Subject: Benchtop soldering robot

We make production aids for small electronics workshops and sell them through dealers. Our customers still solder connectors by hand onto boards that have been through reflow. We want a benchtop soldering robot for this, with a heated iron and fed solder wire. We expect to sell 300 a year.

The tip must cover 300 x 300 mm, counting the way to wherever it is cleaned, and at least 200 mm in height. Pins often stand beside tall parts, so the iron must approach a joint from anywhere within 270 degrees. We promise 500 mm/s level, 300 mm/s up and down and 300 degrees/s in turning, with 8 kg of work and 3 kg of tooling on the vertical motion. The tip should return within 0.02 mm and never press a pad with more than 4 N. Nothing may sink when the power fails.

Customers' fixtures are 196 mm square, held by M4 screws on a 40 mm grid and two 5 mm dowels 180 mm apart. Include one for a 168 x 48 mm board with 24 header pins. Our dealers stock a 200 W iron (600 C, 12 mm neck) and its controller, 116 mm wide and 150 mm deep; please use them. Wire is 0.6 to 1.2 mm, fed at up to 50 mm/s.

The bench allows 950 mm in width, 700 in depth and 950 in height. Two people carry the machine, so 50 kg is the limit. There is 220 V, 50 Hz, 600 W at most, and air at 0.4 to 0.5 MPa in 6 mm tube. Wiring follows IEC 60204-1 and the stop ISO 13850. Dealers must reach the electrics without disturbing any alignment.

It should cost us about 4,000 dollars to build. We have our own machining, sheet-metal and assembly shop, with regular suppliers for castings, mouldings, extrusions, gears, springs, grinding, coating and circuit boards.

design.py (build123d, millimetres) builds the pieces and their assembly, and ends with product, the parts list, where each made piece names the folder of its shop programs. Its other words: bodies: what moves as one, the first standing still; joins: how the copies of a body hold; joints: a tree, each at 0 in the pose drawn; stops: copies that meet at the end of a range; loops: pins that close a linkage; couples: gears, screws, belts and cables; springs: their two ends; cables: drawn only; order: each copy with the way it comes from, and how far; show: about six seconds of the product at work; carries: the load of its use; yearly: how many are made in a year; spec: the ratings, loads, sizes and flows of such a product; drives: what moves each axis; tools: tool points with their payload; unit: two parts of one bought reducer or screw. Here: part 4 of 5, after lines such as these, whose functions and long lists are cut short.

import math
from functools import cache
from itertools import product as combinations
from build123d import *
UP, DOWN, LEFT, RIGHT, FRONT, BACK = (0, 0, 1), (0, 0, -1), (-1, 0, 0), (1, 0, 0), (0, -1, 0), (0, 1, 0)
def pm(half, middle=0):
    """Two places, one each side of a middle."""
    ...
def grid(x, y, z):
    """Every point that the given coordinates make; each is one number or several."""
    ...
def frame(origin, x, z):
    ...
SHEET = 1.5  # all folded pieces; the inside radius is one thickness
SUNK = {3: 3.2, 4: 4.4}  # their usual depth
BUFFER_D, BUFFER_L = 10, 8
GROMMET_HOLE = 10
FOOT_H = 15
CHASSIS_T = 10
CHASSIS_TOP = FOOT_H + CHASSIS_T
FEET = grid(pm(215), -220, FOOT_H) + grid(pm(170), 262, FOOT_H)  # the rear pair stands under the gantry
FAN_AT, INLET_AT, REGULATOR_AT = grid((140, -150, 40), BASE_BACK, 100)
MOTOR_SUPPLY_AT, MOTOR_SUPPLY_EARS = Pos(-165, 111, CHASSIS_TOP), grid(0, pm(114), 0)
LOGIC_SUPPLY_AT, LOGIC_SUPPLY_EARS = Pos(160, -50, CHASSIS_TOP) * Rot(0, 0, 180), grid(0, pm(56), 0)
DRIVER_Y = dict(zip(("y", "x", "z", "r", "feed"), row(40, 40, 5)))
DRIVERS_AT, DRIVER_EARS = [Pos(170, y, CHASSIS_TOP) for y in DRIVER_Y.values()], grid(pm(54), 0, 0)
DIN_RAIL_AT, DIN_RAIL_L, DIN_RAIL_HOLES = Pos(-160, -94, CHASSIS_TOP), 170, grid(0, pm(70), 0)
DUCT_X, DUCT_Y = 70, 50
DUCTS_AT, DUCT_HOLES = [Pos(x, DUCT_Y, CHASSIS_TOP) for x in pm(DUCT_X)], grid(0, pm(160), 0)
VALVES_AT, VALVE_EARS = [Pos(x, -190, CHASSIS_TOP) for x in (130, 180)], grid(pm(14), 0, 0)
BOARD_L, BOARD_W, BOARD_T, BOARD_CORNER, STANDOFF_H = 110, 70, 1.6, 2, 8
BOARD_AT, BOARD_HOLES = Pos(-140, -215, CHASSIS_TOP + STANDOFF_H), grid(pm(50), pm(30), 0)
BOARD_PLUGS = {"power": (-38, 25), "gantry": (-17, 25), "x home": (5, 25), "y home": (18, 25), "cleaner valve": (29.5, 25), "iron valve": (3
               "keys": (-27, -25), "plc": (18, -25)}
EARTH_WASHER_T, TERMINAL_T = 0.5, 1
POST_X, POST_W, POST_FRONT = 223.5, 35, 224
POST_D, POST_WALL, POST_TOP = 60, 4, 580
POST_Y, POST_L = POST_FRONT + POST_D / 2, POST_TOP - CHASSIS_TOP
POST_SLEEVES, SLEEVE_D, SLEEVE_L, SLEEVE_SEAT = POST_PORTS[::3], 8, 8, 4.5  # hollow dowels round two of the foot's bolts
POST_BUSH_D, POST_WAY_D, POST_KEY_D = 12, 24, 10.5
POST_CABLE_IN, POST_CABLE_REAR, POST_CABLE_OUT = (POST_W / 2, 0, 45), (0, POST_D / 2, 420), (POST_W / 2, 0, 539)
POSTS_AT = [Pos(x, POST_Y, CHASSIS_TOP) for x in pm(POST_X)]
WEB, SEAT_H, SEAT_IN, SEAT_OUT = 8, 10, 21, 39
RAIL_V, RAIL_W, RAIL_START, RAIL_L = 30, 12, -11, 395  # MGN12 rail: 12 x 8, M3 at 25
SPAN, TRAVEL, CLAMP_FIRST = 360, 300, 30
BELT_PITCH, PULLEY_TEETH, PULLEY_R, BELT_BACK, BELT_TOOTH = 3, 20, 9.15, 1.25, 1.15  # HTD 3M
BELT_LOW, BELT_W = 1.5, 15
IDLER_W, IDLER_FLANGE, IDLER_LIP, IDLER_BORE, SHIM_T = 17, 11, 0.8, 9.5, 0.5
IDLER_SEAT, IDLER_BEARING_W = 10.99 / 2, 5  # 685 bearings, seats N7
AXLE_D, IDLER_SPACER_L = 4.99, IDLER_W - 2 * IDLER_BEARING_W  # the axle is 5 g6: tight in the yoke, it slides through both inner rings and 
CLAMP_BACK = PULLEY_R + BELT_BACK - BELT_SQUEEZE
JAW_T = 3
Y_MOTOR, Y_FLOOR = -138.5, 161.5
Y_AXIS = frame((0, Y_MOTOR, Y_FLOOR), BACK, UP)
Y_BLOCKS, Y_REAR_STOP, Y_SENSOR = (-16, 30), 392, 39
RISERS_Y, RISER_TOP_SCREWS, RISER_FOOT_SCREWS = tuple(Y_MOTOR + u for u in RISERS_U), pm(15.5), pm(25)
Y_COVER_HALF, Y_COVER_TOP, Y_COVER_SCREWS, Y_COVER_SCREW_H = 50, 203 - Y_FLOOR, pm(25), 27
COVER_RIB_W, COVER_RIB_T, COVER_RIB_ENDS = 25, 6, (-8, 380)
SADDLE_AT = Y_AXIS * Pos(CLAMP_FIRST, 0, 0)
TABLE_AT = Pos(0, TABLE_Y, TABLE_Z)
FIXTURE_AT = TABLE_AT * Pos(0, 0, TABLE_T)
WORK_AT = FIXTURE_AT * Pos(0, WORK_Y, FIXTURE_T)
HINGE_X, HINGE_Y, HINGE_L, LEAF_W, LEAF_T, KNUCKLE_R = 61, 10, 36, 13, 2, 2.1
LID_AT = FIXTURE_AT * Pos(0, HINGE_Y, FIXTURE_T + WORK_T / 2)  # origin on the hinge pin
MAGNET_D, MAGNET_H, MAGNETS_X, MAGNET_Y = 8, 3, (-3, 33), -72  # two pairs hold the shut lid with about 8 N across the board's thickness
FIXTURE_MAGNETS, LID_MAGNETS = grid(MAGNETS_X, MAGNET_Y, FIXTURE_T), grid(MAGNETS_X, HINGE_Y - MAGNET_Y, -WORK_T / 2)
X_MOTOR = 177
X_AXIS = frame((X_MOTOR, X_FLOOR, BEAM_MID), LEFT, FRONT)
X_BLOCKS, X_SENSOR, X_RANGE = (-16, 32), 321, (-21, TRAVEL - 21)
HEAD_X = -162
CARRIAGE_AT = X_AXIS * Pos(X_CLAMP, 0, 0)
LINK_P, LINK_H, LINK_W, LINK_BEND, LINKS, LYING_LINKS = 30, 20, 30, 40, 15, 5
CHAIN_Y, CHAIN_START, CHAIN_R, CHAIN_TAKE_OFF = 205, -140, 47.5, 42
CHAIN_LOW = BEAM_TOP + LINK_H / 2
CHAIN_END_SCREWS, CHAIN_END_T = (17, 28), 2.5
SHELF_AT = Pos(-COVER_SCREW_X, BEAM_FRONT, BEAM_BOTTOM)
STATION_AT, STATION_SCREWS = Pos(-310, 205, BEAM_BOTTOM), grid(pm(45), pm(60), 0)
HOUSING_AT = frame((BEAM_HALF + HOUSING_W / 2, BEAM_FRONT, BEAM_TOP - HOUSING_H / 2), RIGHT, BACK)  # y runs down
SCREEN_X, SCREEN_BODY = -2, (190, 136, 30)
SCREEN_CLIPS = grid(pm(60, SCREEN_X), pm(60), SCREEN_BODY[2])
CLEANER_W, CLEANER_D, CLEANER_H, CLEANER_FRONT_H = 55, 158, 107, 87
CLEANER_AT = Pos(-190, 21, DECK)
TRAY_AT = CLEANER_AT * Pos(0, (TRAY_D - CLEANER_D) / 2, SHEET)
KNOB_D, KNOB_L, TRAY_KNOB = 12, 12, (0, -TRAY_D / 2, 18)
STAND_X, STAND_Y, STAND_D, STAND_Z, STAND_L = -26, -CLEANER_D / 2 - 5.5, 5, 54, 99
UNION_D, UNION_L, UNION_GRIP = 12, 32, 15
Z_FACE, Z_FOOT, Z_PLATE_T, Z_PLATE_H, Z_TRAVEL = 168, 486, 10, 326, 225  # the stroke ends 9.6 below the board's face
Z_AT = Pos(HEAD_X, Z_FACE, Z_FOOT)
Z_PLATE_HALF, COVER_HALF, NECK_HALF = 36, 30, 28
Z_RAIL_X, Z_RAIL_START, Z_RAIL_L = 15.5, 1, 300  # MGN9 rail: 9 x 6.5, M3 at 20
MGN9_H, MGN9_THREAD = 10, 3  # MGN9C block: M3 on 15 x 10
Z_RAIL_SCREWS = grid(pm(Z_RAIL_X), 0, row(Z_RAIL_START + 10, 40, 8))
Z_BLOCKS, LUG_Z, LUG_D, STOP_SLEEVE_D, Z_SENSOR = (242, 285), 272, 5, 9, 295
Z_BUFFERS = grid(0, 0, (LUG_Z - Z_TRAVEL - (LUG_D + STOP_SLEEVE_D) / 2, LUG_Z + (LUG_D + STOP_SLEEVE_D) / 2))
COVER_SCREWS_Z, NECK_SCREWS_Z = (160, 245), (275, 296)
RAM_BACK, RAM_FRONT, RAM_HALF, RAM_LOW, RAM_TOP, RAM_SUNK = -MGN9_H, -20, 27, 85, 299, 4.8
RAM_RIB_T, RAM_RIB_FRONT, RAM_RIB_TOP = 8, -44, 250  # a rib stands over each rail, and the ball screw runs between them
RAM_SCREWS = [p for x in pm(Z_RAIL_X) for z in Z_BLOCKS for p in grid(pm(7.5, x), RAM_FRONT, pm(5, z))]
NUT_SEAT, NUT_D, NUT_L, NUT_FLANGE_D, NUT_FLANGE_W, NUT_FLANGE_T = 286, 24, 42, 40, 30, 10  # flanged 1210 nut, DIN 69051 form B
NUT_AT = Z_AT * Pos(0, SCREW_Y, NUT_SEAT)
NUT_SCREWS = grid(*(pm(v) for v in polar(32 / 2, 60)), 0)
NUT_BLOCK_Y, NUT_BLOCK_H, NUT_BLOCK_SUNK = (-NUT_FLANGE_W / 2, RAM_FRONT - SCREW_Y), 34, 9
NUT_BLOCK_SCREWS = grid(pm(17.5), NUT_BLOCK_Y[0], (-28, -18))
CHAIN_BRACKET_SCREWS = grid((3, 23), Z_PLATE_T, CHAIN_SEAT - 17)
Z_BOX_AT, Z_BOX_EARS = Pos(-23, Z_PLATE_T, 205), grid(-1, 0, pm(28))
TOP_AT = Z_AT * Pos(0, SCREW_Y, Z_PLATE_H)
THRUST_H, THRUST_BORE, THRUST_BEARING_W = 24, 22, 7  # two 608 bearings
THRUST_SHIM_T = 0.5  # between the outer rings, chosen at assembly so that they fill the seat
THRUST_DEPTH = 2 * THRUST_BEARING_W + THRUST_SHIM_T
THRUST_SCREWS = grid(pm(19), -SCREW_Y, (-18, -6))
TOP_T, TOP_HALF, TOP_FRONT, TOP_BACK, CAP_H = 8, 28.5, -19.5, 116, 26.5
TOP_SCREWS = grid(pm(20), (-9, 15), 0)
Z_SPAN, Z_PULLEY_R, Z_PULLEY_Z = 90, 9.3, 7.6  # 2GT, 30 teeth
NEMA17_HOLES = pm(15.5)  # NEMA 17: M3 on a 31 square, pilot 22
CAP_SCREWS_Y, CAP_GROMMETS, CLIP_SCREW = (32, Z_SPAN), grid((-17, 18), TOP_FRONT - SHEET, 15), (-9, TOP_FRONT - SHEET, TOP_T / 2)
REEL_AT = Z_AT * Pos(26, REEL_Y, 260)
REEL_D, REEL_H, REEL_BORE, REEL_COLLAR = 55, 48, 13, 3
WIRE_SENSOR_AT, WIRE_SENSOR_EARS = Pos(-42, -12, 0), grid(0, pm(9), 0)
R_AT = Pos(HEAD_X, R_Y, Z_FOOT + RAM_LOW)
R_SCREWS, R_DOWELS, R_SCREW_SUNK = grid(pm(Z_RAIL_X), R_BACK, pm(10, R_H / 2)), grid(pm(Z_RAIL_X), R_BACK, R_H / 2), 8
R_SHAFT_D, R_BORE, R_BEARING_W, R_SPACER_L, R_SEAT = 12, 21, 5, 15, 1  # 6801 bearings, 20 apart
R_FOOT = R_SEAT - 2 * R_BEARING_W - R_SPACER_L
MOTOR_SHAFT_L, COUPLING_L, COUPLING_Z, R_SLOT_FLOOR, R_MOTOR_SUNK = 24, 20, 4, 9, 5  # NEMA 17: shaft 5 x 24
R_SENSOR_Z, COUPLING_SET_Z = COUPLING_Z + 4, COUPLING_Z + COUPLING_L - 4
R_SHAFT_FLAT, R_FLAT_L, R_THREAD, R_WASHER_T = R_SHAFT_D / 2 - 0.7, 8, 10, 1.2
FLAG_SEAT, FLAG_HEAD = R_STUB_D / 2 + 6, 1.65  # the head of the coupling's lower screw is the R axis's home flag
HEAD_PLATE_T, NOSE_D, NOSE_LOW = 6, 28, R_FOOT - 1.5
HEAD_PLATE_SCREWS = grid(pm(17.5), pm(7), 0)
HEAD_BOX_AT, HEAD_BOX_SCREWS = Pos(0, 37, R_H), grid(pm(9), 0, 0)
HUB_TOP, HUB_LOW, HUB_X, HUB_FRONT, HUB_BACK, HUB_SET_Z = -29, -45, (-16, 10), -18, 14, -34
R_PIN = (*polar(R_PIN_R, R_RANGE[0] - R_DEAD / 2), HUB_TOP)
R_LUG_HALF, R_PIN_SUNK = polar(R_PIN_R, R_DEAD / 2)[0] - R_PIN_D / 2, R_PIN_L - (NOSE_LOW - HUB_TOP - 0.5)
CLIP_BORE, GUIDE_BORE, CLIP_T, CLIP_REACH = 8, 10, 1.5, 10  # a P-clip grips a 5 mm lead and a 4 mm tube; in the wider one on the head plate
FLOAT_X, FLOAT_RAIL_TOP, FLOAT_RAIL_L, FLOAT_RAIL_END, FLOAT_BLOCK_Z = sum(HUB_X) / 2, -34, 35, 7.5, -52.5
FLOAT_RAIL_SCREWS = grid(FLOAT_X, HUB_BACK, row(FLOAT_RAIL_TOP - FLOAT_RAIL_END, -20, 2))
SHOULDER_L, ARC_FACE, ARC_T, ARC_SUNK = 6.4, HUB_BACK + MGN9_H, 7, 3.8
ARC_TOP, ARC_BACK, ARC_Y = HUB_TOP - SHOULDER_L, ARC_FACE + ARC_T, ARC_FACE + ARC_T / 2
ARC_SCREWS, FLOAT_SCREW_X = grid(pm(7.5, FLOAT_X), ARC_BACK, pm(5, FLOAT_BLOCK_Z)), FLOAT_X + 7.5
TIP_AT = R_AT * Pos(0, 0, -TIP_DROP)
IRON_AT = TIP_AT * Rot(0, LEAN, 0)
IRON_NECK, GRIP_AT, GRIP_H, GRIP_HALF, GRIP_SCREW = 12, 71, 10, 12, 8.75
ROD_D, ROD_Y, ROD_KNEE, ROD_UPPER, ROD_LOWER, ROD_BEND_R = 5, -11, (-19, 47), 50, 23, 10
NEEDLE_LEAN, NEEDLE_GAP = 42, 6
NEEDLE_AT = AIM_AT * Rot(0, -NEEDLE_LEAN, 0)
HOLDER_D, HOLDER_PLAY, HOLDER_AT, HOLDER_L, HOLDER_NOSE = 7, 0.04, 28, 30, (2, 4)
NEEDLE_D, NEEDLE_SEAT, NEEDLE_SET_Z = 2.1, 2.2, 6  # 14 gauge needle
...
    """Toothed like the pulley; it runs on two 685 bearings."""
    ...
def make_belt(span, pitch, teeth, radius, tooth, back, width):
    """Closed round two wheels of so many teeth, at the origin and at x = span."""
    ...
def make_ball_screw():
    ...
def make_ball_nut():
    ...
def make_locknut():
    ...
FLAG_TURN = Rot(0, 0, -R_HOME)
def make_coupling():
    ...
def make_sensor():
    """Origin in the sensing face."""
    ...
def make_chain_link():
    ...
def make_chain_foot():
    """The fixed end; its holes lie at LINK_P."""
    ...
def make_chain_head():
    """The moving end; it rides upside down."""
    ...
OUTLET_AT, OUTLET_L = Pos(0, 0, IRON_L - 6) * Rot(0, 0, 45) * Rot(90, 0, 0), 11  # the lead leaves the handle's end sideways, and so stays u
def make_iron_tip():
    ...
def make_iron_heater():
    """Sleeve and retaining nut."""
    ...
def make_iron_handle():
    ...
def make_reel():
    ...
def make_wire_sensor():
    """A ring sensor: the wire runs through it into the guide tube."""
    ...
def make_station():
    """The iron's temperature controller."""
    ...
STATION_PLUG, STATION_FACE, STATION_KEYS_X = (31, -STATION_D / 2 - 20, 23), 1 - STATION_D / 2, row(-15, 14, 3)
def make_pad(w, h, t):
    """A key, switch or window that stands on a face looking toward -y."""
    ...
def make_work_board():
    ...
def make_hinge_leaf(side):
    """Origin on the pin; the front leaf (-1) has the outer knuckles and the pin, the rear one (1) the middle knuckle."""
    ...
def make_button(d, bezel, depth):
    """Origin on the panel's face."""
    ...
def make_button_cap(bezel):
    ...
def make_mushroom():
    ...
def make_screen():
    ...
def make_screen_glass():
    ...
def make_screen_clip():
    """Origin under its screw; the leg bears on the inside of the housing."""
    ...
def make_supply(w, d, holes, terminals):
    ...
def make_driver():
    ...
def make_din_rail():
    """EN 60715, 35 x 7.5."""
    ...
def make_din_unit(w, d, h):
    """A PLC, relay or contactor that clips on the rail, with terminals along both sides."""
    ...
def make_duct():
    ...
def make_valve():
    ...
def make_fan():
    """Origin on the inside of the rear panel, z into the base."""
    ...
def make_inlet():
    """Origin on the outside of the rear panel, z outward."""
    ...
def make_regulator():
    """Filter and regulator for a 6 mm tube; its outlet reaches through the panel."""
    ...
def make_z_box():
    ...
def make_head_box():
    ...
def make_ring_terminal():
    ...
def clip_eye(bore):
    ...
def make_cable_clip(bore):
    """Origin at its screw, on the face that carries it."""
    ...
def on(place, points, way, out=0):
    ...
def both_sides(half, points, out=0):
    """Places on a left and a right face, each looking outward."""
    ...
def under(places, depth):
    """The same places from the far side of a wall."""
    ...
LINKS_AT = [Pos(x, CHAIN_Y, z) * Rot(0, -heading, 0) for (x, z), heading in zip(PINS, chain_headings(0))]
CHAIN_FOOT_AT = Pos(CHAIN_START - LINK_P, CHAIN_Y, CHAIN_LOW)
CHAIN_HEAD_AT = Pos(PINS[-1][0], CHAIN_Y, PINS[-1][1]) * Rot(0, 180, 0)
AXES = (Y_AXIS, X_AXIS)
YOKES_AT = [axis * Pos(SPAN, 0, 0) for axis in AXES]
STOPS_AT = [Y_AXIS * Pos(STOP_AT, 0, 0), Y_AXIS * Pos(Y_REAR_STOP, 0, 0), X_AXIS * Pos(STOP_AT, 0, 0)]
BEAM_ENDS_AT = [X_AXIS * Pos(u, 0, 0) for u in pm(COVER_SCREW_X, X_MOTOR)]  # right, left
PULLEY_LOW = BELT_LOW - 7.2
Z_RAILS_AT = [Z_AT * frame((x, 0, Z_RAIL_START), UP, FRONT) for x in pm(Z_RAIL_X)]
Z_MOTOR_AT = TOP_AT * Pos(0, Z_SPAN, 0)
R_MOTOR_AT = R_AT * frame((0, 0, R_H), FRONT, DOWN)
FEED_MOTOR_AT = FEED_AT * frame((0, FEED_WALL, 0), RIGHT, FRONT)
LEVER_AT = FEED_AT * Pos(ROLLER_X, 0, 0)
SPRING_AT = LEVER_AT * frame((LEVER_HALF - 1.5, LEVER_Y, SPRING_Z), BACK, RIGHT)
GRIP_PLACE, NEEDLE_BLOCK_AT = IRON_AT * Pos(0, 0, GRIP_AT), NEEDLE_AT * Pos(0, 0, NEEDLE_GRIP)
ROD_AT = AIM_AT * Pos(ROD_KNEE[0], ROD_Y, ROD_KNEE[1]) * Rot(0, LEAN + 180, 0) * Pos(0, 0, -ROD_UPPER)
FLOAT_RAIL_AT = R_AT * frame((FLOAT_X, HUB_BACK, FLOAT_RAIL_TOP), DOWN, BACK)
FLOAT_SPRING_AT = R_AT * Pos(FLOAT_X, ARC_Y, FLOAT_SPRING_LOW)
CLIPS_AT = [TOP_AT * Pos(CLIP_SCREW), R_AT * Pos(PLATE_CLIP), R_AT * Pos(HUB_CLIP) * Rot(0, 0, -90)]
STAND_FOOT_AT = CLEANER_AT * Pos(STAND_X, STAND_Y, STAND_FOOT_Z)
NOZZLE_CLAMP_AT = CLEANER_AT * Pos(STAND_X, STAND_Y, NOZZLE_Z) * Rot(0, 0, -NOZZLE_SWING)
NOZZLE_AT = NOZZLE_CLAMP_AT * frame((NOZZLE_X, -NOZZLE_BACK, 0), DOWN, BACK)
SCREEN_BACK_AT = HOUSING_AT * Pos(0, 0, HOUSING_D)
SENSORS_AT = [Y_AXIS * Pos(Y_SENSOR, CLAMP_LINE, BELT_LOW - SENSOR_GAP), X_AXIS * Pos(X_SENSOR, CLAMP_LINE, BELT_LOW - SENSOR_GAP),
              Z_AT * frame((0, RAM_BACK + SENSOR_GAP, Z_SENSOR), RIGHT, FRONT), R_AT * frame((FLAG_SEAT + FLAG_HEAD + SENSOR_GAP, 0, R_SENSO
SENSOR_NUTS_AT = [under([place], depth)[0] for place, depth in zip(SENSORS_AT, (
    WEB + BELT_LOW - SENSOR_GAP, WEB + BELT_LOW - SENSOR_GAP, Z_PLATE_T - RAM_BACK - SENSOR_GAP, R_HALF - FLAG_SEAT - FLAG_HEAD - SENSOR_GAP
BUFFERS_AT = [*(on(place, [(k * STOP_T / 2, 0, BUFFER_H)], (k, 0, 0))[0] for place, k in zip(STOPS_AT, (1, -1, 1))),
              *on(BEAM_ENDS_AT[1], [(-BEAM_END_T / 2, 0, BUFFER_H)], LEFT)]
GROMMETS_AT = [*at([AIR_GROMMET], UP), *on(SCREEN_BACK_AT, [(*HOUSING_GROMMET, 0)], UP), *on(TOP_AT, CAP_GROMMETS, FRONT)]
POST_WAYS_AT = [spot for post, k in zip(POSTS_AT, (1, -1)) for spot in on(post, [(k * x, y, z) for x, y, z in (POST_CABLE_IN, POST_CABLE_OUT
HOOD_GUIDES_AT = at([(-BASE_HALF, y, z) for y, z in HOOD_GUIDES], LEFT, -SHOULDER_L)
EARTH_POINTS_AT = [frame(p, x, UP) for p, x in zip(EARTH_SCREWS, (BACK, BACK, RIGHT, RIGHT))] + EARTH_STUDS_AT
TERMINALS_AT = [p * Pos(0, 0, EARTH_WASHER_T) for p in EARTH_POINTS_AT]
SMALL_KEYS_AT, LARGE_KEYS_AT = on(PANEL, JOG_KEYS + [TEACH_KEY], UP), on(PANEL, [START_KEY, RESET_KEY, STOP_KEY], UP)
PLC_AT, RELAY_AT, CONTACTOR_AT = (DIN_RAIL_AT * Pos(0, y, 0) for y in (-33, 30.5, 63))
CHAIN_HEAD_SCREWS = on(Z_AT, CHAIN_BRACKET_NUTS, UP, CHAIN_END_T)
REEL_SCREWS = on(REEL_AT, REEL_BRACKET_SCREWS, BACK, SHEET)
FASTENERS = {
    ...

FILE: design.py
    "Z rail screw": ("ISO4762 M3x10", "carriage", on(Z_AT, Z_RAIL_SCREWS, FRONT, 3)),
    "Z stop pin": ("ISO2338 5x16", "carriage", on(Z_AT, Z_BUFFERS, FRONT, -BUFFER_L)),
    "Thrust block screw": ("ISO4762 M4x20", "carriage", on(TOP_AT, THRUST_SCREWS, BACK, Z_PLATE_T)),
    "Top plate screw": ("ISO4762 M4x12", "carriage", on(TOP_AT, TOP_SCREWS, UP, TOP_T - SUNK[4])),
    "Z motor screw": ("ISO4762 M3x12", "carriage", on(Z_MOTOR_AT, grid(NEMA17_HOLES, NEMA17_HOLES, TOP_T), UP)),
    "Z pulley screw": ("ISO4026 M3x5", "z motor", on(Z_MOTOR_AT, [(7, 0, Z_PULLEY_Z + 3)], RIGHT)),
    "Screw pulley screw": ("ISO4026 M3x5", "ball screw", on(TOP_AT, [(7, 0, Z_PULLEY_Z + 3)], RIGHT)),
    "Z cover screw": ("ISO7380 M3x8", "carriage", [Z_AT * p for p in both_sides(COVER_HALF + 2 * SHEET, [(Z_PLATE_T / 2, z) for z in COVER_SCREWS_Z])]),
    "Neck cover screw": ("ISO7380 M3x6", "carriage", [Z_AT * p for p in both_sides(NECK_HALF + SHEET, [(Z_PLATE_T / 2, z) for z in NECK_SCREWS_Z])]),
    "Cap screw": ("ISO7380 M3x6", "carriage", [TOP_AT * p for p in both_sides(TOP_HALF + SHEET, [(y, TOP_T / 2) for y in CAP_SCREWS_Y])]),
    "Clip screw": ("ISO7380 M3x8", "carriage", on(CLIPS_AT[0], [(0, 0, 0)], FRONT, CLIP_T)),
    "Chain bracket screw": ("ISO7380 M3x8", "carriage", on(Z_AT, CHAIN_BRACKET_SCREWS, BACK, SHEET)),
    "Chain clinch nut": ("CLINCH M3", "carriage", under(CHAIN_HEAD_SCREWS, CHAIN_END_T + SHEET)),
    "Chain head screw": ("ISO7380 M3x6", "carriage", CHAIN_HEAD_SCREWS),
    "Z box screw": ("ISO7380 M3x8", "carriage", on(Z_AT * Z_BOX_AT, Z_BOX_EARS, BACK, 2)),
    "Reel clinch nut": ("CLINCH M3", "carriage", under(REEL_SCREWS, 2 * SHEET)),
    "Reel bracket screw": ("ISO7380 M3x6", "carriage", REEL_SCREWS),
    "Spindle screw": ("ISO7380 M5x12", "carriage", on(REEL_AT, [(0, 0, -SHEET)], DOWN)),
    "Wire sensor screw": ("ISO7380 M3x6", "carriage", on(REEL_AT * WIRE_SENSOR_AT, WIRE_SENSOR_EARS, DOWN, SHEET)),
    "Ram screw": ("ISO4762 M3x8", "slide", on(Z_AT, RAM_SCREWS, FRONT, -RAM_SUNK)),
    "Stop pin": ("ISO2338 5x16", "slide", on(Z_AT, [(0, RAM_BACK, LUG_Z)], BACK, -BUFFER_L)),
    "Nut block screw": ("ISO4762 M4x30", "slide", on(NUT_AT, NUT_BLOCK_SCREWS, FRONT, -NUT_BLOCK_SUNK)),
    "Ball nut screw": ("ISO4762 M4x20", "slide", on(NUT_AT, NUT_SCREWS, UP, NUT_FLANGE_T)),
    "R housing dowel": ("ISO2338 4x12", "slide", on(R_AT, R_DOWELS, BACK, -6)),
    "R housing screw": ("ISO4762 M4x35", "slide", on(R_AT, R_SCREWS, BACK, RAM_BACK - RAM_RIB_FRONT - R_SCREW_SUNK)),
    "R motor screw": ("ISO4762 M3x35", "slide", on(R_AT, grid(NEMA17_HOLES, NEMA17_HOLES, R_MOTOR_SUNK), DOWN)),
    "Head plate screw": ("ISO4762 M3x10", "slide", on(R_AT, HEAD_PLATE_SCREWS, DOWN, HEAD_PLATE_T - SUNK[3])),
    "Plate clip screw": ("ISO7380 M3x8", "slide", on(CLIPS_AT[1], [(0, 0, 0)], FRONT, CLIP_T)),
    "Head box screw": ("ISO4762 M3x10", "slide", on(R_AT * HEAD_BOX_AT, HEAD_BOX_SCREWS, UP, 4)),
    "Feeder screw": ("ISO4762 M3x10", "slide", on(FEED_AT, FEED_SCREWS, DOWN, HEAD_PLATE_T - SUNK[3])),
    "Feed motor screw": ("ISO4762 M2.5x10", "slide", on(FEED_AT, NEMA11_HOLES, FRONT)),
    "Pressure screw": ("ISO4026 M5x6", "slide", [SPRING_AT * Pos(0, 0, SPRING_FITTED + 6)]),
    "Roller pin": ("ISO2338 3x12", "lever", on(LEVER_AT, [(0, LEVER_FRONT + 0.4, 0)], BACK)),
    "Wheel screw": ("ISO4026 M3x3", "feed wheel", on(FEED_AT, [(WHEEL_D / 2, WHEEL_Y + WHEEL_SET_Z, 0)], RIGHT)),
    "Coupling screw": ("ISO4026 M3x5", "head", on(R_AT, [(0, -7, COUPLING_SET_Z)], FRONT)),
    "Flag screw": ("ISO7380 M3x6", "head", on(R_AT * FLAG_TURN, [(FLAG_SEAT, 0, R_SENSOR_Z)], RIGHT)),
    "Preload screw": ("ISO7380 M5x10", "head", on(R_AT, [(0, 0, HUB_LOW)], DOWN, R_WASHER_T)),
    "Hub screw": ("ISO4026 M4x8", "head", on(R_AT, [(-R_SHAFT_FLAT - 8, 0, HUB_SET_Z)], LEFT)),
    "Rod screw": ("ISO4026 M3x4", "head", on(R_AT, [(ROD_SET_SCREW[0], ROD_Y - ROD_D / 2 - 4, ROD_SET_SCREW[2])], FRONT)),
    "R stop pin": ("ISO2338 3x8", "head", on(R_AT, [R_PIN], UP, -R_PIN_SUNK)),
    "Hub clip screw": ("ISO7380 M3x8", "head", on(CLIPS_AT[2], [(0, 0, 0)], FRONT, CLIP_T)),
    "Float rail screw": ("ISO4762 M3x8", "head", on(R_AT, FLOAT_RAIL_SCREWS, BACK, 3)),
    "Arc screw": ("ISO4762 M3x6", "float", on(R_AT, ARC_SCREWS, BACK, -ARC_SUNK)),
    "Lean screw": ("ISO4762 M3x14", "float", on(GRIP_PLACE, grid(pm(GRIP_SCREW), ARC_BACK, 0), BACK)),
    "Iron clamp screw": ("ISO4762 M3x16", "float", on(GRIP_PLACE, grid(pm(GRIP_SCREW), GRIP_FRONT, 0), FRONT)),
    "Holder screw": ("ISO4026 M3x3", "head", on(NEEDLE_AT, [(0, -NEEDLE_D / 2 - 3, HOLDER_AT + NEEDLE_SET_Z)], FRONT)),
    "Needle screw": ("ISO4026 M3x4", "head", on(NEEDLE_BLOCK_AT, [(0, ROD_Y - ROD_D / 2 - 4, 0)], FRONT) + on(NEEDLE_BLOCK_AT, [(0, HOLDER_D / 2 + 3.98, 0)], BACK)),
}


def fasteners(name):
    designation, _, places = FASTENERS[name]
    return [place * make_standard(designation) for place in places]


def placed(piece, *places):
    return [place * piece for place in places]


if __name__ == "__main__":
    idler_inner, idler_outer = make_bearing(5, 11, 5)
    thrust_inner, thrust_outer = make_bearing(8, THRUST_BORE, THRUST_BEARING_W)

    r_inner, r_outer = make_bearing(R_SHAFT_D, R_BORE, R_BEARING_W)
    roller_inner, roller_outer = make_bearing(3, ROLLER_D, 4)
    idler_bearings = [yoke * Pos(0, 0, z) for yoke in YOKES_AT for z in (SHIM_T, SHIM_T + IDLER_W - 5)]
    thrust_bearings = [TOP_AT * Pos(0, 0, -z) for z in (THRUST_DEPTH, THRUST_BEARING_W)]
    r_bearings = [R_AT * Pos(0, 0, z) for z in (R_FOOT, R_SEAT - R_BEARING_W)]
    motors = [axis * Pos(0, 0, -WEB) for axis in AXES]
    clamps = [SADDLE_AT, CARRIAGE_AT]
    hinges = [LID_AT * Pos(x, 0, 0) for x in pm(HINGE_X)]
    roller = FEED_AT * frame((ROLLER_X, WIRE_Y + 2, 0), RIGHT, FRONT)
    small_block, shoulder_screw = make_rail_block(9, 6.5, 28.9, 20, 2, MGN9_H, MGN9_HOLES, MGN9_THREAD), make_shoulder_screw()
    large_button, large_cap, small_cap = make_button(22, 30, 40), make_button_cap(30), make_button_cap(18)
    assembly = Compound(children=[
        Pos(0, 0, 0) * make_chassis(),  # Chassis-1
        *placed(make_rubber_mount(40, FOOT_H, 8, CHASSIS_T), *at(FEET, DOWN)),  # Foot
        Pos(0, 0, 0) * make_hood(),  # Hood-1
        *placed(shoulder_screw, *HOOD_GUIDES_AT),  # Hood shoulder screw
        Pos(0, 0, 0) * make_front_panel(),  # Front panel-1
        Pos(0, 0, 0) * make_rear_panel(),  # Rear panel-1
        *placed(make_button(16, 18, 28), *SMALL_KEYS_AT),  # Key
        *placed(small_cap, *SMALL_KEYS_AT[:4]),  # Jog key cap
        SMALL_KEYS_AT[4] * small_cap,  # Teach key cap-1
        *placed(make_panel_nut(16), *under(SMALL_KEYS_AT, SHEET)),  # Key nut
        *placed(large_button, *LARGE_KEYS_AT[:2]),  # Button
        LARGE_KEYS_AT[0] * large_cap,  # Start cap-1
        LARGE_KEYS_AT[1] * large_cap,  # Reset cap-1
        LARGE_KEYS_AT[2] * large_button,  # Stop switch-1
        LARGE_KEYS_AT[2] * make_mushroom(),  # Stop mushroom-1
        *placed(make_panel_nut(22), *under(LARGE_KEYS_AT, SHEET)),  # Button nut
        MOTOR_SUPPLY_AT * make_supply(115, 215, MOTOR_SUPPLY_EARS, (-95, 25)),  # Motor supply-1
        LOGIC_SUPPLY_AT * make_supply(82, 99, LOGIC_SUPPLY_EARS, pm(40)),  # Logic supply-1
        *placed(make_driver(), *DRIVERS_AT),  # Stepper driver
        DIN_RAIL_AT * make_din_rail(),  # DIN rail-1
        PLC_AT * make_din_unit(90, 100, 66),  # PLC-1
        RELAY_AT * make_din_unit(80, 22.5, 66),  # Stop relay-1
        CONTACTOR_AT * make_din_unit(85, 36, 66),  # Contactor-1
        *placed(make_duct(), *DUCTS_AT),  # Cable duct
        *placed(make_valve(), *VALVES_AT),  # Air valve
        *placed(make_standoff(), *on(BOARD_AT, BOARD_HOLES, UP, -STANDOFF_H)),  # Standoff
        BOARD_AT * make_interface_board(),  # Interface board-1
        *placed(make_ring_terminal(), *TERMINALS_AT),  # Earth terminal
        *placed(make_ring(4.3, 8, EARTH_WASHER_T), *EARTH_POINTS_AT),  # Earth washer
        Pos(0, -SHEET, 0) * frame(FAN_AT, RIGHT, FRONT) * make_fan(),  # Fan-1
        frame(INLET_AT, RIGHT, BACK) * make_inlet(),  # Mains inlet-1
        frame(REGULATOR_AT, LEFT, BACK) * make_regulator(),  # Air regulator-1
        *placed(make_grommet(GROMMET_HOLE, 7, SHEET), *GROMMETS_AT),  # Grommet
        *placed(make_post(), *POSTS_AT),  # Post
        *placed(make_ring(6.4, SLEEVE_D, SLEEVE_L), *(p for post in POSTS_AT for p in on(post, POST_SLEEVES, UP, -SLEEVE_SEAT))),  # Post sleeve
        *placed(make_post_cap(), *(post * Pos(0, 0, POST_L) for post in POSTS_AT)),  # Post cap
        *placed(make_grommet(POST_BUSH_D, 9.8, POST_WALL, 5), *(on(post, [POST_CABLE_REAR], BACK)[0] for post in POSTS_AT)),  # Post grommet
        *placed(make_grommet(POST_WAY_D, POST_WAY_D - 3, POST_WALL), *POST_WAYS_AT),  # Cable bush
        *placed(make_blanking_plug(), *under(POST_WAYS_AT[1::2], POST_W)),  # Blanking plug
        X_AXIS * make_beam(),  # Beam-1
        *placed(make_beam_end(), *BEAM_ENDS_AT),  # Beam end
        BEAM_FACE * make_cover_strip(),  # Cover strip-1
        BEAM_FACE * make_apron(),  # Beam apron-1
        Y_AXIS * make_y_bed(),  # Y bed-1
        *placed(make_riser(), *(Pos(0, y, CHASSIS_TOP) for y in RISERS_Y)),  # Riser
        Y_AXIS * make_y_cover(),  # Y cover-1
        Y_AXIS * Pos(0, 0, Y_COVER_TOP - SHEET - COVER_RIB_T / 2) * make_cover_rib(),  # Cover rib-1
        *placed(make_stop_block(), *STOPS_AT),  # Stop block
        *placed(make_rubber_mount(BUFFER_D, BUFFER_L, 4, 6), *BUFFERS_AT),  # Buffer
        *placed(make_rail(RAIL_W, 8, RAIL_L, 25, 4.5), *(axis * Pos(RAIL_START, v, SEAT_H) for axis in AXES for v in pm(RAIL_V))),  # Rail
        *placed(make_rail_block(RAIL_W, 8, 34.7, 27, 3, 13, MGN12_HOLES, MGN12_THREAD), *(c * Pos(u, v, SEAT_H) for c, us in zip(clamps, (Y_BLOCKS, X_BLOCKS)) for v in pm(RAIL_V) for u in us)),  # Rail block
        *placed(make_motor_57(), *motors),  # Axis motor
        *placed(make_motor_shaft(8, 21, 40), *motors),  # Axis motor rotor
        *placed(make_pulley(PULLEY_TEETH, PULLEY_R, BELT_TOOTH, 8, 6, BELT_W + 0.4), *(axis * Pos(0, 0, PULLEY_LOW) for axis in AXES)),  # Pulley
        *placed(make_belt(SPAN, BELT_PITCH, PULLEY_TEETH, PULLEY_R, BELT_TOOTH, BELT_BACK, BELT_W), *(axis * Pos(0, 0, BELT_LOW) for axis in AXES)),  # Belt
        *placed(make_yoke(), *YOKES_AT),  # Idler yoke
        *placed(make_idler(), *(yoke * Pos(0, 0, SHIM_T) for yoke in YOKES_AT)),  # Idler
        *placed(idler_inner, *idler_bearings),  # Idler bearing inner ring
        *placed(idler_outer, *idler_bearings),  # Idler bearing outer ring
        *placed(make_ring(5.1, 7, SHIM_T), *(yoke * Pos(0, 0, z) for yoke in YOKES_AT for z in (0, SHIM_T + IDLER_W))),  # Idler shim
        *placed(make_ring(5.1, 7, IDLER_SPACER_L), *(yoke * Pos(0, 0, SHIM_T + IDLER_BEARING_W) for yoke in YOKES_AT)),  # Idler spacer
        *placed(make_belt_clamp(), *clamps),  # Belt clamp
        *placed(make_belt_jaw(), *(c * frame((0, CLAMP_BACK + JAW_T, 0), RIGHT, FRONT) for c in clamps)),  # Belt jaw
        *placed(make_sensor(), *SENSORS_AT),  # Home sensor
        *placed(make_standard("ISO4035 M8x1"), *SENSOR_NUTS_AT),  # Sensor nut
        SADDLE_AT * make_saddle(),  # Saddle-1
        TABLE_AT * make_table(),  # Table-1
        FIXTURE_AT * make_fixture(),  # Fixture-1
        LID_AT * make_lid(),  # Fixture lid-1
        *placed(make_hinge_leaf(-1), *hinges),  # Hinge leaf
        *placed(make_hinge_leaf(1), *hinges),  # Lid leaf
        *placed(make_magnet(), *on(FIXTURE_AT, FIXTURE_MAGNETS, UP, -MAGNET_H), *on(LID_AT, LID_MAGNETS, UP, -MAGNET_H)),  # Magnet
        WORK_AT * make_work_board(),  # Work board-1
        CLEANER_AT * make_cleaner_body(),  # Cleaner body-1
        *placed(make_cleaner_side(), *(CLEANER_AT * frame((x, 0, 0), BACK, RIGHT) for x in pm((CLEANER_W - SHEET) / 2))),  # Cleaner side
        CLEANER_AT * make_cleaner_front(),  # Cleaner front-1
        TRAY_AT * make_dross_tray(),  # Dross tray-1
        TRAY_AT * frame(TRAY_KNOB, RIGHT, FRONT) * make_knob(),  # Tray knob-1
        STAND_FOOT_AT * make_stand_foot(),  # Stand foot-1
        CLEANER_AT * Pos(STAND_X, STAND_Y, STAND_Z) * make_stand(),  # Nozzle stand-1
        NOZZLE_CLAMP_AT * make_nozzle_clamp(),  # Nozzle clamp-1
        NOZZLE_AT * make_nozzle(),  # Air nozzle-1
        NOZZLE_AT * make_union(),  # Tube union-1
        SHELF_AT * make_shelf(),  # Shelf-1
        STATION_AT * make_station(),  # Temperature controller-1
        STATION_AT * Pos(-41, STATION_FACE, 23) * make_pad(17, 12, 4),  # Controller switch-1
        STATION_AT * Pos(42, STATION_FACE, 72) * make_pad(13, 9, 1),  # Controller display-1
        *placed(make_pad(9, 6, 2), *(STATION_AT * Pos(x, STATION_FACE, 39) for x in STATION_KEYS_X)),  # Controller key
        *placed(make_pad(3, 3, 1), *(STATION_AT * Pos(x, STATION_FACE, 46) for x in STATION_KEYS_X)),  # Controller lamp
        HOUSING_AT * make_screen_housing(),  # Screen housing-1
        HOUSING_AT * make_housing_end(),  # Housing end-1
        SCREEN_BACK_AT * make_screen_back(),  # Screen back-1
        HOUSING_AT * make_screen(),  # Touchscreen-1
        HOUSING_AT * Pos(SCREEN_X, -4, -4) * make_screen_glass(),  # Touchscreen glass-1
        *placed(make_screen_clip(), *(HOUSING_AT * Pos(p) * Rot(0, 0, 180 * (p[1] < 0)) for p in SCREEN_CLIPS)),  # Screen clip
        CHAIN_FOOT_AT * make_chain_foot(),  # Chain foot-1
        *placed(make_chain_link(), *LINKS_AT),  # Chain link
        CHAIN_HEAD_AT * make_chain_head(),  # Chain head-1
        CARRIAGE_AT * make_x_carriage(),  # X carriage-1
        Z_AT * make_z_plate(),  # Z plate-1
        *placed(make_rail(9, 6.5, Z_RAIL_L, 20, 3.5), *Z_RAILS_AT),  # Z rail
        *placed(small_block, *(rail * Pos(z - Z_RAIL_START, 0, 0) for rail in Z_RAILS_AT for z in Z_BLOCKS)),  # Z rail block
        *placed(make_ring(LUG_D - 0.2, STOP_SLEEVE_D, BUFFER_L), *on(Z_AT, Z_BUFFERS, FRONT)),  # Stop sleeve
        TOP_AT * make_thrust_block(),  # Thrust block-1
        TOP_AT * make_top_plate(),  # Top plate-1
        TOP_AT * make_ball_screw(),  # Ball screw-1
        NUT_AT * make_ball_nut(),  # Ball nut-1
        *placed(thrust_inner, *thrust_bearings),  # Thrust bearing inner ring
        *placed(thrust_outer, *thrust_bearings),  # Thrust bearing outer ring
        TOP_AT * Pos(0, 0, THRUST_BEARING_W - THRUST_DEPTH) * make_ring(16, THRUST_BORE - 0.1, THRUST_SHIM_T),  # Thrust shim-1
        TOP_AT * make_locknut(),  # Locknut-1
        Z_MOTOR_AT * make_small_motor(42, 34, NEMA17_HOLES, 3),  # Z motor-1
        Z_MOTOR_AT * Pos(0, 0, -34) * make_motor_end(14, (2, 14)),  # Z motor bell-1
        Z_MOTOR_AT * Pos(0, 0, -48) * make_motor_end(30, (-14, -4)),  # Z brake-1
        Z_MOTOR_AT * make_motor_shaft(5, MOTOR_SHAFT_L, 24),  # Z motor rotor-1
        *placed(make_pulley(30, Z_PULLEY_R, 0.75, 5, 6, 7), TOP_AT * Pos(0, 0, Z_PULLEY_Z), Z_MOTOR_AT * Pos(0, 0, Z_PULLEY_Z)),  # Z pulley
        TOP_AT * Pos(0, 0, Z_PULLEY_Z + 7.5) * Rot(0, 0, 90) * make_belt(Z_SPAN, 2, 30, Z_PULLEY_R, 0.75, 0.63, 6),  # Z belt-1
        Z_AT * make_z_cover(),  # Z cover-1
        Z_AT * make_neck_cover(),  # Neck cover-1
        Z_AT * make_left_rear_cover(),  # Left rear cover-1
        Z_AT * make_right_rear_cover(),  # Right rear cover-1
        CAP_AT * make_belt_cap(),  # Belt cap-1
        *placed(make_cable_clip(CLIP_BORE), *CLIPS_AT[::2]),  # Cable clip
        CLIPS_AT[1] * make_cable_clip(GUIDE_BORE),  # Cable guide-1
        Z_AT * make_chain_bracket(),  # Chain bracket-1
        Z_AT * Z_BOX_AT * make_z_box(),  # Z junction box-1
        REEL_AT * make_reel_bracket(),  # Reel bracket-1
        REEL_AT * make_reel_spindle(),  # Reel spindle-1
        REEL_AT * Pos(0, 0, REEL_COLLAR) * make_reel(),  # Solder reel-1
        REEL_AT * WIRE_SENSOR_AT * make_wire_sensor(),  # Wire sensor-1
        Z_AT * make_ram(),  # Ram-1
        NUT_AT * make_nut_block(),  # Nut block-1
        R_AT * make_r_housing(),  # R housing-1
        R_AT * make_head_plate(),  # Head plate-1
        R_AT * HEAD_BOX_AT * make_head_box(),  # Head junction box-1
        R_MOTOR_AT * make_small_motor(42, 32, NEMA17_HOLES, 3),  # R motor-1
        R_MOTOR_AT * Pos(0, 0, -32) * make_motor_end(15, pm(6)),  # R motor bell-1
        R_MOTOR_AT * make_motor_shaft(5, MOTOR_SHAFT_L, 24),  # R motor rotor-1
        R_AT * Pos(0, 0, COUPLING_Z) * make_coupling(),  # Coupling-1
        R_AT * make_r_shaft(),  # R shaft-1
        *placed(r_inner, *r_bearings),  # R bearing inner ring
        *placed(r_outer, *r_bearings),  # R bearing outer ring
        R_AT * Pos(0, 0, R_FOOT + R_BEARING_W) * make_r_spacer(),  # R spacer-1
        R_AT * Pos(0, 0, R_SEAT) * make_wave_washer(),  # R spring washer-1
        R_AT * Pos(0, 0, HUB_LOW - R_WASHER_T) * make_ring(5.3, 15, R_WASHER_T),  # Preload washer-1
        R_AT * make_hub(),  # Hub-1
        FLOAT_RAIL_AT * make_rail(9, 6.5, FLOAT_RAIL_L, 20, 3.5, FLOAT_RAIL_END),  # Float rail-1
        FLOAT_RAIL_AT * Pos(FLOAT_RAIL_TOP - FLOAT_BLOCK_Z, 0, 0) * small_block,  # Float block-1
        FLOAT_SPRING_AT * make_float_spring(),  # Float spring-1
        R_AT * Pos(FLOAT_SCREW_X, ARC_Y, ARC_TOP) * shoulder_screw,  # Float screw-1
        TIP_AT * make_arc(),  # Lean arc-1
        GRIP_PLACE * make_iron_clamp(),  # Iron clamp-1
        GRIP_PLACE * make_iron_cap(),  # Iron clamp cap-1
        IRON_AT * make_iron_handle(),  # Iron handle-1
        IRON_AT * make_iron_heater(),  # Iron heater-1
        IRON_AT * make_iron_tip(),  # Iron tip-1
        ROD_AT * make_needle_rod(),  # Needle rod-1
        NEEDLE_BLOCK_AT * make_needle_block(),  # Needle block-1
        NEEDLE_AT * Pos(0, 0, HOLDER_AT) * make_needle_holder(),  # Needle holder-1
        NEEDLE_AT * Pos(0, 0, NEEDLE_GAP) * make_ring(1.6, NEEDLE_D, 30),  # Needle-1
        FEED_AT * make_feeder_body(),  # Feeder body-1
        FEED_MOTOR_AT * make_small_motor(28, 45, pm(11.5), 2.5),  # Feed motor-1
        FEED_MOTOR_AT * make_motor_shaft(5, 20, 24),  # Feed motor rotor-1
        FEED_AT * frame((0, WHEEL_Y, 0), RIGHT, BACK) * make_feed_wheel(),  # Feed wheel-1
        LEVER_AT * make_pinch_lever(),  # Pinch lever-1
        LEVER_AT * frame((0, FEED_STEP, PIVOT_Z), RIGHT, FRONT) * shoulder_screw,  # Lever pivot-1
        roller * roller_inner,  # Pinch roller inner ring-1
        roller * roller_outer,  # Pinch roller-1
        SPRING_AT * make_pinch_spring(),  # Pinch spring-1
        *fasteners("Y rail screw"),  # Y rail screw
        *fasteners("Y motor screw"),  # Y motor screw
        *fasteners("Y pulley screw"),  # Y pulley screw
        *fasteners("Y stop screw"),  # Y stop screw
        *fasteners("Y idler axle"),  # Y idler axle
        *fasteners("Y yoke screw"),  # Y yoke screw
        *fasteners("Y block screw"),  # Y block screw
        *fasteners("Y clamp screw"),  # Y clamp screw
        *fasteners("Y jaw screw"),  # Y jaw screw
        *fasteners("X rail screw"),  # X rail screw
        *fasteners("X motor screw"),  # X motor screw
        *fasteners("X pulley screw"),  # X pulley screw
        *fasteners("X stop screw"),  # X stop screw
        *fasteners("X idler axle"),  # X idler axle
        *fasteners("X yoke screw"),  # X yoke screw
        *fasteners("X block screw"),  # X block screw
        *fasteners("X clamp screw"),  # X clamp screw
        *fasteners("X jaw screw"),  # X jaw screw
        *fasteners("Y belt screw"),  # Y belt screw
        *fasteners("X belt screw"),  # X belt screw
        *fasteners("Bed screw"),  # Bed screw
        *fasteners("Riser bolt"),  # Riser bolt
        *fasteners("Riser dowel"),  # Riser dowel
        *fasteners("Post bolt"),  # Post bolt
        *fasteners("Post cap screw"),  # Post cap screw
        *fasteners("Chassis screw"),  # Chassis screw
        *fasteners("Board screw"),  # Board screw
        *fasteners("Front clinch nut"),  # Front clinch nut
        *fasteners("Rear clinch nut"),  # Rear clinch nut
        *fasteners("Front panel screw"),  # Front panel screw
        *fasteners("Hood screw"),  # Hood screw
        *fasteners("Rear panel screw"),  # Rear panel screw
        *fasteners("Earth stud"),  # Earth stud
        *fasteners("Earth nut"),  # Earth nut
        *fasteners("Fan screw"),  # Fan screw
        *fasteners("Fan nut"),  # Fan nut
        *fasteners("Regulator screw"),  # Regulator screw
        *fasteners("Inlet clinch nut"),  # Inlet clinch nut
        *fasteners("Inlet screw"),  # Inlet screw
        *fasteners("Y cover screw"),  # Y cover screw
        *fasteners("Table dowel"),  # Table dowel
        *fasteners("Table screw"),  # Table screw
        *fasteners("Fixture dowel"),  # Fixture dowel
        *fasteners("Fixture screw"),  # Fixture screw
        *fasteners("Board pin"),  # Board pin
        *fasteners("Hinge screw"),  # Hinge screw
        *fasteners("Lid screw"),  # Lid screw
        *fasteners("Cleaner stud"),  # Cleaner stud
        *fasteners("Cleaner nut"),  # Cleaner nut
        *fasteners("Knob screw"),  # Knob screw
        *fasteners("Stand foot screw"),  # Stand foot screw
        *fasteners("Stand screw"),  # Stand screw
        *fasteners("Nozzle screw"),  # Nozzle screw
        *fasteners("Beam dowel"),  # Beam dowel
        *fasteners("Beam bolt"),  # Beam bolt
        *fasteners("Beam end screw"),  # Beam end screw
        *fasteners("Housing screw"),  # Housing screw
        *fasteners("Housing front screw"),  # Housing front screw
        *fasteners("Beam cover screw"),  # Beam cover screw
        *fasteners("Shelf screw"),  # Shelf screw
        *fasteners("Controller screw"),  # Controller screw
        *fasteners("Screen clip screw"),  # Screen clip screw
        *fasteners("Screen back clinch nut"),  # Screen back clinch nut
        *fasteners("Screen back screw"),  # Screen back screw
        *fasteners("Chain foot screw"),  # Chain foot screw
        *fasteners("Z plate dowel"),  # Z plate dowel
        *fasteners("Z plate screw"),  # Z plate screw
        *fasteners("Z rail screw"),  # Z rail screw
        *fasteners("Z stop pin"),  # Z stop pin
        *fasteners("Thrust block screw"),  # Thrust block screw
        *fasteners("Top plate screw"),  # Top plate screw
        *fasteners("Z motor screw"),  # Z motor screw
        *fasteners("Z pulley screw"),  # Z pulley screw
        *fasteners("Screw pulley screw"),  # Screw pulley screw
        *fasteners("Z cover screw"),  # Z cover screw
        *fasteners("Neck cover screw"),  # Neck cover screw
        *fasteners("Cap screw"),  # Cap screw
        *fasteners("Clip screw"),  # Clip screw
        *fasteners("Chain bracket screw"),  # Chain bracket screw
        *fasteners("Chain clinch nut"),  # Chain clinch nut
        *fasteners("Chain head screw"),  # Chain head screw
        *fasteners("Z box screw"),  # Z box screw
        *fasteners("Reel clinch nut"),  # Reel clinch nut
        *fasteners("Reel bracket screw"),  # Reel bracket screw
        *fasteners("Spindle screw"),  # Spindle screw
        *fasteners("Wire sensor screw"),  # Wire sensor screw
        *fasteners("Ram screw"),  # Ram screw
        *fasteners("Stop pin"),  # Stop pin
        *fasteners("Nut block screw"),  # Nut block screw
        *fasteners("Ball nut screw"),  # Ball nut screw
        *fasteners("R housing dowel"),  # R housing dowel
        *fasteners("R housing screw"),  # R housing screw
        *fasteners("R motor screw"),  # R motor screw
        *fasteners("Head plate screw"),  # Head plate screw
        *fasteners("Plate clip screw"),  # Plate clip screw
        *fasteners("Head box screw"),  # Head box screw
        *fasteners("Feeder screw"),  # Feeder screw
        *fasteners("Feed motor screw"),  # Feed motor screw
        *fasteners("Pressure screw"),  # Pressure screw
        *fasteners("Roller pin"),  # Roller pin
        *fasteners("Wheel screw"),  # Wheel screw
        *fasteners("Coupling screw"),  # Coupling screw
        *fasteners("Flag screw"),  # Flag screw
        *fasteners("Preload screw"),  # Preload screw
        *fasteners("Hub screw"),  # Hub screw
        *fasteners("Rod screw"),  # Rod screw
        *fasteners("R stop pin"),  # R stop pin
        *fasteners("Hub clip screw"),  # Hub clip screw
        *fasteners("Float rail screw"),  # Float rail screw
        *fasteners("Arc screw"),  # Arc screw
        *fasteners("Lean screw"),  # Lean screw
        *fasteners("Iron clamp screw"),  # Iron clamp screw
        *fasteners("Holder screw"),  # Holder screw
        *fasteners("Needle screw"),  # Needle screw
    ])


# ================================================================ Cables and tubes
def laid(body, d, *corners):
    """Straight runs with round corners."""
    points = [Vector(p) for p in corners]
    ways = [(b - a).normalized() for a, b in zip(points, points[1:])]
    through = [[body, points[0], ways[0]]]
    for k in range(1, len(ways)):
        wanted = 3.4 * d * math.tan(math.radians(ways[k - 1].get_angle(ways[k])) / 2)
        room = [(points[j + 1] - points[j]).length * (0.95 if j in (0, len(ways) - 1) else 0.49) for j in (k - 1, k)]
        reach = min(max(wanted, d), *room)
        through += [[body, points[k] - ways[k - 1] * reach, ways[k - 1]], [body, points[k] + ways[k] * reach, ways[k]]]
    return through + [[body, points[-1], ways[-1]]]


def hung(*marks):
    """A free loop through (body, point) marks; a third entry fixes the direction there."""
    points = [Vector(m[1]) for m in marks]
    ways = [(b - a).normalized() for a, b in zip(points, points[1:])]
    return [[m[0], p, Vector(m[2]) if len(m) > 2 else (a + b).normalized()] for m, p, a, b in zip(marks, points, ways[:1] + ways, ways + ways[-1:])]


def cable(d, through, finish="black rubber"):
    return {"d": d, "finish": finish, "through": [[body, [round(v, 2) for v in p], [round(v, 3) for v in way]] for body, p, way in through]}

def wire(d, *corners, finish="black rubber", body="frame"):
    return cable(d, laid(body, d, *corners), finish)


def link_body(k):
    return f"link {k}" if k > LYING_LINKS else "frame"


def driver_lead(axis, terminal, level):
    """From a driver's power (0), motor (1) or signal (2) terminal down into the right duct."""
    x, y, top, lane = 135 + 30 * terminal, DRIVER_Y[axis] - 7, 122 + 7 * terminal, DUCT_X + 9 - 9 * terminal
    return [(x, y, 105), (x, y, top), (lane, y, top), (lane, y, level)]


def board_lead(plug, top):
    x, y, z = moved(BOARD_AT, [(*BOARD_PLUGS[plug], BOARD_T)])[0]
    return [(x, y, z), (x, y, top)]


POST_EXIT = CHASSIS_TOP + POST_CABLE_OUT[2]


def gantry_run(d, lane, *start):
    """From the base up the left post and through the chain."""
    across, high = ((-4.5, -2), (-2.2, 2), (0, -2), (2.2, 2), (4.5, -2))[lane]
    x, y, z = -POST_X + 7.5 - high / 2, POST_Y + across, CHAIN_LOW + high
    through = laid("frame", d, *start, (-190, y, 70 + high), (x, y, 70 + high), (x, y, POST_EXIT + high), (-190 + across, y, POST_EXIT + high), (-190 + across, 234, z),
                   (-190 + across, CHAIN_Y + across, z), (CHAIN_START - 20, CHAIN_Y + across, z))
    through += [[link_body(k + 1), (p * Pos(LINK_P / 2, across, high)).position, Plane(p).x_dir] for k, p in enumerate(LINKS_AT)]
    return through + [["carriage", (CHAIN_HEAD_AT * Pos(20, across, high)).position, Vector(LEFT)]]


def to_z_box(d, lane, *start):
    through = gantry_run(d, lane, *start)
    _, y, z = through[-1][1]
    return cable(d, through + [["carriage", (HEAD_X - 16, y, z), LEFT]])


def z_unit(*points):
    return moved(Z_AT, points)


def r_unit(body, *points):
    """Marks on the slide, the head or the float, measured from the R axis; a fourth entry fixes the direction."""
    return [(body, moved(R_AT, [p[:3]])[0], *p[3:]) for p in points]


def through_clip(k, across, along=0):
    """A line's way down through the clip on the belt cap (0), the head plate (1) or the hub (2), off the middle of its eye."""
    body, bore = (("carriage", CLIP_BORE), ("slide", GUIDE_BORE), ("head", CLIP_BORE))[k]
    x, y = clip_eye(bore)
    return [(body, p, DOWN) for p in moved(CLIPS_AT[k], grid(x + along, y + across, (4, -4)))]


def key_lead(place, depth, k):
    tail, behind = moved(place, [(0, 0, -depth), (0, 0, -depth - 16)])
    x, y, z = board_lead("keys", 0)[0]
    x += 2.5 * (k - 3)
    return wire(2, tail, behind, (behind[0], -195 + k, 60 + k), (x, -215 + k, 58), (x, y, 54), (x, y, z), finish="red rubber")


def earth_lead(chassis, panel):
    """Between two ring terminals, long enough to swing the panel out."""
    ends = [(place * Pos(-16, 0, 2)).position for place in (chassis, panel)]
    way = Plane(chassis).x_dir
    return cable(3, hung(("frame", ends[0], -way), ("frame", (ends[0] + ends[1]) / 2 - way * 35), ("frame", ends[1], way)), "green rubber")


BLUE, GREY = "#5b86d6 plastic", "grey rubber"
IRON_OUTLET, OUTLET_WAY = moved(IRON_AT * OUTLET_AT, [(0, 0, OUTLET_L)])[0], Plane(IRON_AT * OUTLET_AT).z_dir
NEEDLE_WAY = -Plane(NEEDLE_AT).z_dir
FEED_IN, FEED_OUT, FEED_FOOT = moved(FEED_AT, grid(WIRE_X, WIRE_Y, (FEED_TOP - TUBE_THREAD, FEED_LOW + TUBE_THREAD, FEED_LOW - HEAD_PLATE_T)))
UNION_WAY = Plane(NOZZLE_AT).z_dir
UNION_STOP, UNION_MOUTH = moved(NOZZLE_AT, grid(0, 0, (2 * UNION_GRIP - UNION_L, UNION_GRIP - UNION_L)))

# Rails and what they feed:
#   220 V 50 Hz, 4 A fuse in the switched, filtered inlet: both supplies; through two poles of the contactor, the temperature
#     controller (200 W heater, on its own free lead). Earth goes to a screw of its own in the chassis; hood and panels
#     have a lead each, and the controller's cable carries it on to the tip.
#   36 V 5.6 A from the motor supply, through the contactor's other two poles: five drivers. Y and X motors 2.8 A each on 0.5 mm2 cores,
#     Z and R 1.7 A on 0.25 mm2, feed 0.7 A on 0.14 mm2. Z, R and feed cables run through the left post and the chain to the Z junction
#     box; R and feed go on in the head cable, with three 0.14 mm2 cores for the R sensor.
#   24 V 2.2 A from the logic supply: PLC (step, direction and enable to each driver), stop relay, contactor's coil, screen (right post),
#     fan, interface board.
#   Interface board: Z brake 0.2 A, two valves 0.12 A, four home sensors, wire sensor, seven keys; one flat cable to the PLC.
#   The stop switch drops the stop relay. Its first contact drops the contactor, which parts the drivers from the supply's capacitors and
#     the heater from the mains; the second takes the 24 V off the drivers' enable lines and the PLC's brake and valve outputs, so the
#     motors lose their current at once whatever the program does; the third is the PLC's stop input. The reset key draws the relay in
#     again, if the contactor's mirror contact shows that it has opened.
#   The brake's line also passes the Z driver's brake output: the brake opens only while that motor holds.
#   Air, 0.4 to 0.5 MPa from the regulator: one valve to the cleaner's nozzle, one to the iron's gas sleeve.
CABLES = [
    # Mains and earth
    wire(6, (-143, 250, 112), (-143, -22, 112), (-143, -22, 91)),
    wire(6, (-143, 250, 90), (-143, 226, 90), (-100, 226, 90), (-100, 240, 54), (62, 240, 54), (62, -20, 54), (98, -20, 54), (112, -20, 40)),
    wire(6, (-150, 250, 100), (-150, 190, 100), (-96.5, 150, 80), (-96.5, 118, 80), (-103.5, 118, 68), (-103.5, 118, 46)),
    wire(6, (-196, -22, 83), (-196, -22, 104), (-194, 215, 104), (-190, 247, 72), (-231, 247, 72), (-231, 258, 380), (-POST_X - 1.6, 258, 445), (-POST_X - 1.6, 312, 445),
         (-300, 312, 490), (-300, 280, 490)),
    wire(3, (-157, 250, 82), (-157, 232, 82), (-110, 232, 60), (-110, 240, 27.5), (-110, 259, 27.5), finish="green rubber"),
    *(earth_lead(*pair) for pair in zip(TERMINALS_AT[1:4], TERMINALS_AT[4:])),
    # 36 V to the contactor and on to each driver, and each driver's signals
    wire(5, (-104, 30, 46), (-104, 30, 118), (-170, -40, 118), (-170, -40, 91), finish="red rubber"),
    *(wire(3, (-123, -45 + 3.2 * k, 83), (-123, -45 + 3.2 * k, 100), (-80 + 3.2 * k, -45 + 3.2 * k, 100), (-80 + 3.2 * k, -45 + 3.2 * k, 38), (-80 + 3.2 * k, 250 - 3.2 * k, 38),
           (79, 250 - 3.2 * k, 30 + 3.2 * k), *driver_lead(axis, 0, 30 + 3.2 * k)[::-1], finish="red rubber") for k, axis in enumerate(DRIVER_Y)),
    *(wire(3, (-115, -124 + 4 * k, 76), (61, -124 + 4 * k, 76), (61, -90 + 4 * k, 30 + 3.2 * k), *driver_lead(axis, 2, 30 + 3.2 * k)[::-1], finish=GREY)
      for k, axis in enumerate(DRIVER_Y)),
    # Motors
    wire(5, *driver_lead("y", 1, 58), (70, -100, 58), (70, Y_MOTOR, 105.5), (34, Y_MOTOR, 105.5)),
    wire(5, *driver_lead("x", 1, 58), (70, 238, 58), (150, 238, 66), (185, 250, 70), (POST_X - 7, 250, 70), (POST_X - 7, POST_Y, POST_EXIT), (192, POST_Y, POST_EXIT), (X_MOTOR, 272, 578), (X_MOTOR, 272, 558.5)),
    *(to_z_box(4, lane, *driver_lead(axis, 1, 46 - 2 * lane), (70, 244 + 4.2 * lane, 46 - 2 * lane), (-120, 244 + 4.2 * lane, 64))
      for lane, axis in enumerate(("z", "r", "feed"))),
    to_z_box(4, 4, *board_lead("gantry", 56), (-62, -190, 56), (-62, -140, 60), (-62, 232, 60), (-120, 258, 66)),
    wire(4, *z_unit((-23, 22, 229), (-23, 22, 246), (-26, 26, 262), (-38, 37, 284), (-45, 62, 285), (-28, 62, 285)), body="carriage"),
    wire(3, *z_unit((-23, 44, 229), (-23, 44, 239), (-25, 26, 250), (-25, 28, 270), (-40, 45, 271), (-28, 45, 271)), body="carriage"),
    # 24 V, screen, keys and stop
    wire(3, (112, -80, 38), (98, -80, 38), (98, -150, 38), (-80, -150, 38), (-104, -182, 80), *board_lead("power", 80)[::-1], finish="red rubber"),
    wire(3, (112, -60, 38), (92, -60, 38), (92, -146, 50), (-95, -146, 76), (-115, -146, 76), finish="red rubber"),
    *(wire(1.6, (112, -40 + k, 38), (76 - k, -40 + k, 38), (76 - k, 10, 62), (76 - k, 234 + k, 62), (112 - k, 244 + k, 64), (112 - k, 264, 64), finish=finish)
      for k, finish in ((-1, "red rubber"), (1, "black rubber"))),
